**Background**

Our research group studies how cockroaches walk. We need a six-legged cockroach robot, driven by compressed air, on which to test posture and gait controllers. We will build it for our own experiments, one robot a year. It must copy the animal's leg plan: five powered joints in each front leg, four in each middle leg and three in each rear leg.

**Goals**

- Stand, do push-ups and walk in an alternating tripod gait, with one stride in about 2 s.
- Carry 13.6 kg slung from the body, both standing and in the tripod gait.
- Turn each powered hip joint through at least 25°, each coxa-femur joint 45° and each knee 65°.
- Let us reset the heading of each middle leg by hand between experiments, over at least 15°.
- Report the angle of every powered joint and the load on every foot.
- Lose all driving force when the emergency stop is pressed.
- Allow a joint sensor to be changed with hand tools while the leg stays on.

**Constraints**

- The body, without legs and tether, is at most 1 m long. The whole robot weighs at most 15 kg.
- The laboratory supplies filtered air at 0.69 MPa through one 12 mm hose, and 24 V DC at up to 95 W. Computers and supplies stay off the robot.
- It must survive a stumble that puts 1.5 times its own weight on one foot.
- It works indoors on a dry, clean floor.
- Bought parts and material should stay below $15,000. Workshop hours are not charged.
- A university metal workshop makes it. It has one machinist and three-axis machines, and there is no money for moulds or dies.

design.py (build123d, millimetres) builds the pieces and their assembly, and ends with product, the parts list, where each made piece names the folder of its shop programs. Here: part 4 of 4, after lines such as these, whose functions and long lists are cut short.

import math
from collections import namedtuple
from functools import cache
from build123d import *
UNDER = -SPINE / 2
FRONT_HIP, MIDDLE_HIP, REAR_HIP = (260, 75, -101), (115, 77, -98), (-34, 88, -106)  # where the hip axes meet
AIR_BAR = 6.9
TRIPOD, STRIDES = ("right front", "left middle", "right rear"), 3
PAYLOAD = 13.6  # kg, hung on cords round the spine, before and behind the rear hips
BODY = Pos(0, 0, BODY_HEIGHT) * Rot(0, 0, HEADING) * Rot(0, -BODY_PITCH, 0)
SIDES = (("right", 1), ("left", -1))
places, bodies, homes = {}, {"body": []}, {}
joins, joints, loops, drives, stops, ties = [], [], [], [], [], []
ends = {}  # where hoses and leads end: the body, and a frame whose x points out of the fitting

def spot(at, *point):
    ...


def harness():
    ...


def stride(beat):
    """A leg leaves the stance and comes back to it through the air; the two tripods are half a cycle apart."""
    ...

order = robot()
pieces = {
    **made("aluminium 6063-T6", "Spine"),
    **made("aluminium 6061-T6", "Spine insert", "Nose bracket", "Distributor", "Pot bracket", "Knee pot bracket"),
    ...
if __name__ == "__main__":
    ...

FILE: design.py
    product = {
        "name": "Robot III pneumatic cockroach hexapod",
        "yearly": 1,
        "pieces": pieces,
        "bodies": bodies,
        "joins": joins,  # screws and nuts take medium thread locker
        "joints": joints,
        "stops": stops,
        "loops": loops,
        "drives": drives,
        "order": order,
        "tools": [{"on": "Spine-1", "at": spot(BODY, REAR_HIP[0], 0, UNDER), "payload_kg": PAYLOAD}],
        "carries": [{"on": ["Spine-1"], "newtons": round(9.81 * PAYLOAD)}],
        # Air: 0.69 MPa from the laboratory's filter, regulator and dump valve, by the 12 mm hose to the distributor and six 8 mm feeds to the valve blocks.
        #   Each cylinder chamber has a 3/2 valve and a 4 mm line of its own; the cylinders of a pair share theirs through tees. A valve without current vents.
        # 24 V, 4 A: off-board supply with a 5 A fuse, by eight cores of the 34-way ribbon (1 A each) to J13, and back by seventeen. Six DRV8860 on the tether board, with their clamp diodes,
        #   switch the 48 coils (80 mA each, pulsed at 50 Hz); a 9-core lead runs from J1 to J6 to each valve block. Their data, clock, latch and enable come from the computer by the same ribbon.
        # 5 V, 0.1 A: from a regulator on the board; the 40-way ribbon on J14 takes it, 24 wipers and 6 foot loads to the computer's analogue card. Each potentiometer has a 3-core lead and each
        #   strain gauge bridge a 4-core lead of its own, AWG 30, tied to every link and ending in a keyed plug. Each core has its own contact in its leg's 20-way plug, J7 to J12,
        #   which fits no valve header. Six INA333 on the board raise the bridges' 3 mV to 0.3 V; each output is filtered, and runs in the ribbon beside its own return.
        # Stop: the latching button at the operator's desk cuts the 24 V and dumps the air. There are no brakes and no fans.
        "cables": harness(),
        "show": [{"move": stride(beat), "seconds": 0.45} for beat in range(4 * STRIDES + 2)],
        "spec": {
            "grams": 13500,
            "volts": 24,
            "watts": 95,
            "loads": [{"in": "Distributor-1", "bar": AIR_BAR}],
            "mates": [["Distributor-1", "G1/8"], ["Distributor-1", "G3/8"]],
            # The distributor's six ways; the hoses beyond them are among the cables
            "flows": [{"of": "air", "bar": AIR_BAR, "in": spot(ends["supply"][1], -2, 0, 0), "out": spot(ends[f"{side} feed {k}"][1], -2, 0, 0), "open": {}, "bore": 5} for side, _ in SIDES for k in (1, 2, 3)],
        },
    }
